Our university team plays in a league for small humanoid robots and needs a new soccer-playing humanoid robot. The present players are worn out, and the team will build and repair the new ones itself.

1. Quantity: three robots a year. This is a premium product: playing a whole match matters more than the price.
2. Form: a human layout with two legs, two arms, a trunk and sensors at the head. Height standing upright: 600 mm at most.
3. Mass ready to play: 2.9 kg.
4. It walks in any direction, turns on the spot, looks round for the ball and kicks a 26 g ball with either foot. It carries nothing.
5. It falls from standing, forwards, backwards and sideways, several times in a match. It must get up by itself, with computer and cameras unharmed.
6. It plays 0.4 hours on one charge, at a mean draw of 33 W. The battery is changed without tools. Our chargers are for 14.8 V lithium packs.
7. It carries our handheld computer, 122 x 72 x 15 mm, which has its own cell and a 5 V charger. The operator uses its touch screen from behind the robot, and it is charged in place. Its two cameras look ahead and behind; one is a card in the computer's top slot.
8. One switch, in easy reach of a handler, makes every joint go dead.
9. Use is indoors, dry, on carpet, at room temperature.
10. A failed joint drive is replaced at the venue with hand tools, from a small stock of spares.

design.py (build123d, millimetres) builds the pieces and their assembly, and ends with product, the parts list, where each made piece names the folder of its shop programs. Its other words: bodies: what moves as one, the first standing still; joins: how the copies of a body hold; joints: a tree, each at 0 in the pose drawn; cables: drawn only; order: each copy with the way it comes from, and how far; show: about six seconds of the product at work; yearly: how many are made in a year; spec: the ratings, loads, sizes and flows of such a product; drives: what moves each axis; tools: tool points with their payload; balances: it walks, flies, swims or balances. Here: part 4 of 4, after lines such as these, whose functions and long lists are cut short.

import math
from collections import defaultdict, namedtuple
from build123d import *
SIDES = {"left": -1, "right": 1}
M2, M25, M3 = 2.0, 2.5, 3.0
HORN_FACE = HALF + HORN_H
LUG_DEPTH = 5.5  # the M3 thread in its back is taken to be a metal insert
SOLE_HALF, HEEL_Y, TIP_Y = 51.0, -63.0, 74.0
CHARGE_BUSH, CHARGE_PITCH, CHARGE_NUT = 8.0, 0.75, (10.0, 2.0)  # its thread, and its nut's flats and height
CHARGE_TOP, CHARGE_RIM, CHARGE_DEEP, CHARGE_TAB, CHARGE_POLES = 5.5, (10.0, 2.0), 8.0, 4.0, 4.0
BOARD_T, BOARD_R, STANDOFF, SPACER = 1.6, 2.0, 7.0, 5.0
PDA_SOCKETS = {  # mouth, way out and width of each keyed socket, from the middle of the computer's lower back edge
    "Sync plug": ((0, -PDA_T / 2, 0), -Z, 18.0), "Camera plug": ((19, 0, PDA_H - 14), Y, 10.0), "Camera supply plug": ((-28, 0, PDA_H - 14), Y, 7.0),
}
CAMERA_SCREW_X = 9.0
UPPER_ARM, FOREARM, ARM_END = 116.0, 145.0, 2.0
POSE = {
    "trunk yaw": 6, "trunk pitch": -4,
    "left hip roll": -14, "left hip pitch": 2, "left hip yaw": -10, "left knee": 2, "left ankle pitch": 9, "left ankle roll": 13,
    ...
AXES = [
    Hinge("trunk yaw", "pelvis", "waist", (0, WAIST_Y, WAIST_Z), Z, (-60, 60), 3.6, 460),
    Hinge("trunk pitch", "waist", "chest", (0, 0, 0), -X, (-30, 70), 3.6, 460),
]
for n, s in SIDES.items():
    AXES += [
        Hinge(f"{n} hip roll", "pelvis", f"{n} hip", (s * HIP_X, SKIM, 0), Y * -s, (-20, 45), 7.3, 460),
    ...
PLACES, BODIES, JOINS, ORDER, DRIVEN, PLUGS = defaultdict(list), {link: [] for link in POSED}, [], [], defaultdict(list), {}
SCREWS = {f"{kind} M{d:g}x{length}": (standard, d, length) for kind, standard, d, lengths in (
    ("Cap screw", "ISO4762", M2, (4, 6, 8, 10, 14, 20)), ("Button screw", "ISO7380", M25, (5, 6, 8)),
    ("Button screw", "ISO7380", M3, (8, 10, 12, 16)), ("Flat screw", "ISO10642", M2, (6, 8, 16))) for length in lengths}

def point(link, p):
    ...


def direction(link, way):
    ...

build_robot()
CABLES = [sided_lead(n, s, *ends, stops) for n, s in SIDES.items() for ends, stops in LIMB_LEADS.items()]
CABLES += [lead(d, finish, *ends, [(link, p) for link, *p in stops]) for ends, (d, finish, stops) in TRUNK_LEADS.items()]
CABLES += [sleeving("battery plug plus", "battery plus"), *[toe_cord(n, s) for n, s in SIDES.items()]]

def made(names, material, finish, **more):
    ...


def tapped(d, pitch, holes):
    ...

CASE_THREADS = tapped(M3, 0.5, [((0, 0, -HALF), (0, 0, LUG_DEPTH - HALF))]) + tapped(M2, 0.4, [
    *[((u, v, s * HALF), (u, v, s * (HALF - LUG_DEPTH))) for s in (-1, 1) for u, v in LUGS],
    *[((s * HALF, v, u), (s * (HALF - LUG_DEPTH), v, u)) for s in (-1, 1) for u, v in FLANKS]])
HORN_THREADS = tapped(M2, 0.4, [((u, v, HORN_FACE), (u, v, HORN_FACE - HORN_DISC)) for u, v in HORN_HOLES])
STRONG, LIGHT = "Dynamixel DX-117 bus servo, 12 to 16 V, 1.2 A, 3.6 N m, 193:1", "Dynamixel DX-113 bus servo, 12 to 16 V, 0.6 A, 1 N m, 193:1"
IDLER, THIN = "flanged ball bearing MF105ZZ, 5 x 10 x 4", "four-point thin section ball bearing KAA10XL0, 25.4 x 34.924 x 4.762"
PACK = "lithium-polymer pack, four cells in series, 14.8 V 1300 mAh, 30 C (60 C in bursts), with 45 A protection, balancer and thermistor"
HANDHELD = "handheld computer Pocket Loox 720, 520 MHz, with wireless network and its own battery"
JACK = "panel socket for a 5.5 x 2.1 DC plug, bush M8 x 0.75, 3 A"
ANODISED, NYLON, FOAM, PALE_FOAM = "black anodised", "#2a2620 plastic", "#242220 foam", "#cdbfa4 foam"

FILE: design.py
LEFT_STANCE, RIGHT_STANCE, PLANTED = (2, 33, 0, 43, 21, -5), (2, 38, 0, 51, 24, 1), tuple(POSE[a.name] for a in AXES[2:8])
LEFT_TRAIL, RIGHT_TRAIL, STRIDE = (2, 17, 0, 33, 27, -5), (2, 24, 0, 46, 33, 1), (4, 56, 0, 76, 31, -4)
SHOW = [
    (0.7, (0, 0), LEFT_STANCE, (0, 8, 30), RIGHT_STANCE, (0, 8, 30)),
    (0.5, (-8, 3), STRIDE, (-25, 8, 30), RIGHT_TRAIL, (30, 8, 60)),
    (0.5, (8, 3), LEFT_TRAIL, (30, 8, 60), STRIDE, (-25, 8, 30)),
    (0.5, (-8, 3), (10, 48, 25, 70, 32, -10), (-25, 8, 30), RIGHT_TRAIL, (30, 8, 60)),
    (0.8, (-35, 30), LEFT_STANCE, (20, 15, 70), RIGHT_STANCE, (20, 15, 70)),
    (0.8, (-10, 8), PLANTED, (-30, 70, 20), (20, -5, -10, 90, 20, -10), (40, 70, 20)),
    (0.3, (10, -10), PLANTED, (70, 30, 30), (19, 62, 5, 8, -22, -10), (-50, 20, 55)),
    (1.0, (30, -5), PLANTED, (150, 35, 15), (20, 36, 15, 58, 30, -16), (150, 35, 15)),
]


def move(seconds, *limbs):
    angles = [angle for limb in limbs for angle in limb]
    return {"move": {a.name: angle - POSE[a.name] for a, angle in zip(AXES, angles)}, "seconds": seconds}


product = {
    "name": "Soccer-playing humanoid robot",
    "yearly": 3,
    "pieces": {
        **made(["Pelvis frame", "Foot bracket", "Left shank", "Right shank", "Thigh", "Hip yoke", "Fork", "Waist fork", "Chest frame", "Chest web",
                "Arm frame", "Hoop foot", "Thigh carrier"], "aluminium 6061-T6", ANODISED),
        **made(["Yaw hub", "Knee spacer", "Cross bar"], "aluminium 6061-T6", "aluminium"),
        **made(["Foot pin", "Idler pin", "Knee pin"], "stainless steel 303", "stainless steel"),
        **made(["Toe plate"], "stainless spring steel 301", "black paint"),
        **made(["Idler plate", "Ankle plate", "Hip front plate", "Hip rear plate", "Hip side plate", "Hip angle", "Battery tray", "Nut strip"],
               "aluminium 5052-H32", ANODISED),
        **made(["Horn disc", "Horn shim", "Cradle", "Camera holder", "Switch bracket"], "aluminium 5052-H32", "aluminium"),
        **made(["Sole", "Forearm", "Front guard", "Bearing cap", "Waist carrier"], "aluminium 7075-T6", ANODISED),
        **made(["Hub washer"], "aluminium 7075-T6", "aluminium"),
        **made(["Head hoop"], "PA6", NYLON),
        **made(["Pelvis pad", "Pad flap", "Plug pad", "Cradle lining", "Sleeve lining", "Back cushion", "Front cushion"], "foam", FOAM),
        **made(["Back lining", "Front lining", "Sleeve facing"], "foam", PALE_FOAM),
        **made(["Left sleeve", "Right sleeve"], "ABS", "#3a3634 plastic", flexible=True),
        **made(["Back shell", "Front shell"], "PA12", "#22211e plastic"),
        **made(["Power board", "Sensor board"], "FR4", "green plastic"),
        "Servo case": {"bought": STRONG, "finish": "#1e1e20 plastic", "material": "PA6-GF30", "grams": 62, "threads": CASE_THREADS},
        "Servo horn": {"bought": STRONG, "finish": "aluminium", "material": "aluminium 6061-T6", "grams": 4, "threads": HORN_THREADS},
        "Arm servo case": {"bought": LIGHT, "finish": "#1e1e20 plastic", "material": "PA6-GF30", "grams": 54, "threads": CASE_THREADS},
        "Arm servo horn": {"bought": LIGHT, "finish": "aluminium", "material": "aluminium 6061-T6", "grams": 4, "threads": HORN_THREADS},
        "Bus plug": {"bought": "crimp plug Molex 5264, 4 poles at 2.5 mm", "finish": "white plastic", "material": "PA6", "grams": 0.4},
        "Bus socket": {"bought": "board socket Molex 5267, 4 poles at 2.5 mm", "finish": "white plastic", "material": "PA6", "grams": 0.4},
        "Plug boot": {"bought": "flat right-angle cable boot, moulded PVC", "finish": "black plastic", "material": "PVC", "grams": 0.2},
        "Leg splice": {"bought": "branch boot, one to four, moulded PVC, with solder splices for 15 A", "finish": "black plastic",
                       "material": "PVC", "grams": 1.8},
        "Power socket": {"bought": "side-entry board socket JST VH with its plug, 4 poles at 3.96 mm, 10 A", "finish": "white plastic",
                         "material": "PA6", "grams": 2.6},
        **{name: {"bought": f"board socket JST PH with its plug, {poles} poles at 2 mm", "finish": "white plastic", "material": "PA6", "grams": grams}
           for name, poles, grams in (("Switch socket", 4, 0.4), ("Serial socket", 3, 0.3), ("Ribbon socket", 6, 0.5), ("Input socket", 7, 0.6))},
        **{name: {"bought": f"keyed {name.lower()} for the handheld", "finish": "black plastic", "material": "PA6", "grams": 0.8}
           for name in PDA_SOCKETS},
        "Idler outer ring": {"bought": IDLER, "finish": "steel", "grams": 1.0},
        "Idler inner ring": {"bought": IDLER, "finish": "steel", "grams": 0.4},
        "Yaw outer ring": {"bought": THIN, "finish": "steel", "grams": 7.0},
        "Yaw inner ring": {"bought": THIN, "finish": "steel", "grams": 4.5},
        "Computer": {"bought": HANDHELD, "finish": "#a8a69e plastic", "material": "ABS", "grams": 165},
        "Screen": {"bought": HANDHELD, "finish": "#8fb0dc plastic", "material": "glass", "grams": 5},
        "Rear camera": {"bought": "CompactFlash camera card with ultra-wide lens, 3.3 V", "finish": "#262220 plastic", "material": "ABS",
                        "grams": 42},
        "Front camera": {"bought": "camera module, 1.3 megapixels, with wide-angle converter", "finish": "aluminium", "material": "ABS", "grams": 22,
                         "threads": tapped(M2, 0.4, [((s * CAMERA_SCREW_X, 0, 0), (s * CAMERA_SCREW_X, 0, LUG_DEPTH)) for s in (-1, 1)])},
        "Camera adapter": {"bought": "flat cable adapter for the camera module", "finish": "#f0e6cc plastic", "material": "PA6", "grams": 2},
        "Controller": {"bought": "controller card CardS12, HCS12 at 32 MHz, 5 V 60 mA", "finish": "#1c3f86 plastic", "material": "FR4", "grams": 28},
        "Gyro module": {"bought": "gyroscope module ADXRS300, 300 deg/s, 5 V 6 mA", "finish": "green plastic", "material": "FR4", "grams": 2},
        "Cells": {"bought": PACK, "finish": "aluminium", "grams": 137},
        "Battery wrap": {"bought": PACK, "finish": "#c8c8c8 plastic", "material": "foam",
                         "grams": 3},
        "Battery strap": {"bought": "hook-and-loop strap, 12 wide", "finish": "black fabric", "material": "fabric", "grams": 1},
        "Cable tie": {"bought": "nylon cable tie, 2.5 x 160", "finish": "#6a675f plastic", "material": "PA6", "grams": 0.2},
        "Lead tie": {"bought": "nylon cable tie, 2.5 x 100, cut short", "finish": "#6a675f plastic", "material": "PA6", "grams": 0.15},
        **{name: {"bought": "white nylon cable tie, 2.5 x 100, cut short", "finish": "#d8d6d0 plastic", "material": "PA6", "grams": grams}
           for name, grams in (("Loop tie", 0.15), ("Knee tie", 0.1))},
        "Charging socket": {"bought": JACK, "finish": "nickel", "material": "brass C360", "grams": 3,
                            "threads": [{"male": True, "d": CHARGE_BUSH, "pitch": CHARGE_PITCH, "from": [0, 0, 0], "to": [0, 0, CHARGE_TOP]}]},
        "Socket nut": {"bought": "panel nut M8 x 0.75, 10 across flats, nickelled brass", "finish": "nickel", "material": "brass C360", "grams": 0.6,
                       "threads": tapped(CHARGE_BUSH, CHARGE_PITCH, [((0, 0, 0), (0, 0, CHARGE_NUT[1]))])},
        "Battery plug": {"bought": "keyed two-pole battery plug and socket, 30 A", "finish": "white plastic", "material": "PA6", "grams": 4},
        "Main switch": {"bought": "rocker switch 21 x 15, cut-out 19.2 x 13, 2-pole, 6 A", "finish": "#c4c2ba plastic", "material": "PA6",
                        "grams": 4},
        "Main fuse": {"bought": "mini blade fuse 25 A 32 V in a 30 A board holder", "finish": "#e6e2d6 plastic", "material": "PA6", "grams": 2},
        "Sleeve strap": {"bought": "hook-and-loop strap, 12 wide, with two adhesive patches", "finish": "black fabric", "material": "fabric",
                         "grams": 0.5},
        "Computer strap": {"bought": "self-adhesive hook-and-loop strap, 20 wide, with its patch", "finish": "black fabric", "material": "fabric",
                           "grams": 0.5},
        "Staple": {"bought": "wire staple 23/13", "finish": "zinc steel", "grams": 0.05},
        "Standoff": {"bought": "hexagon standoff M2.5 x 7, female-female, 5 across flats, brass", "finish": "brass", "material": "brass C360",
                     "grams": 0.8,
                     "threads": tapped(M25, 0.45, [((0, 0, 0), (0, 0, STANDOFF))])},
        "Spacer": {"bought": "aluminium round spacer M3 x 5, plain, outside 6", "finish": "aluminium", "grams": 0.3},
        "Guard spacer": {"bought": "aluminium round spacer M2 x 6, plain, outside 4.5", "finish": "aluminium", "grams": 0.2},
        "Lock nut M3": {"bought": "ISO10511 M3"},
        "Nut M2": {"bought": "ISO4032 M2"},
        "Nut M2.5": {"bought": "ISO4032 M2.5"},
        "Nut M3": {"bought": "ISO4032 M3"},
        **{name: {"bought": f"{standard} M{d:g}x{length}", "finish": "stainless steel"} for name, (standard, d, length) in SCREWS.items()},
    },
    "bodies": BODIES,
    "joins": JOINS,
    "joints": [{"name": a.name, "type": "hinge", "on": a.on, "moves": a.moves, "at": point(a.moves, (0, 0, 0)), "axis": direction(a.moves, a.way),
                "range": [limit - POSE[a.name] for limit in a.limits]} for a in AXES],
    # The maker states only the holding torque, which is the peak; rated is half of it, where the motor gives most power.
    # Hip roll and pitch each have a pair of servos: by names the leader, and the torques are those of both
    "drives": [{"joint": a.name, "by": DRIVEN[a.name][:2], "rated": a.torque / 2, "peak": a.torque, "speed": a.speed} for a in AXES],
    "tools": [
        *[{"on": f"Forearm-{k}", "at": point(f"{n} forearm", (s * HORN_FACE, 0, -FOREARM)), "payload_kg": 0}
          for k, (n, s) in enumerate(SIDES.items(), 1)],
        {"on": "Toe plate-2", "at": point("right foot", (0, TIP_Y, 0)), "payload_kg": 0.026},  # the ball is kicked, not carried
    ],
    "balances": True,
    "cables": CABLES,
    "order": ORDER,
    "show": [*[move(*row) for row in SHOW], move(0.9, [POSE[a.name] for a in AXES])],
    "spec": {"grams": 2900, "size": [None, None, 600], "volts": 14.8, "watts": 33, "run_hours": 0.4},
}
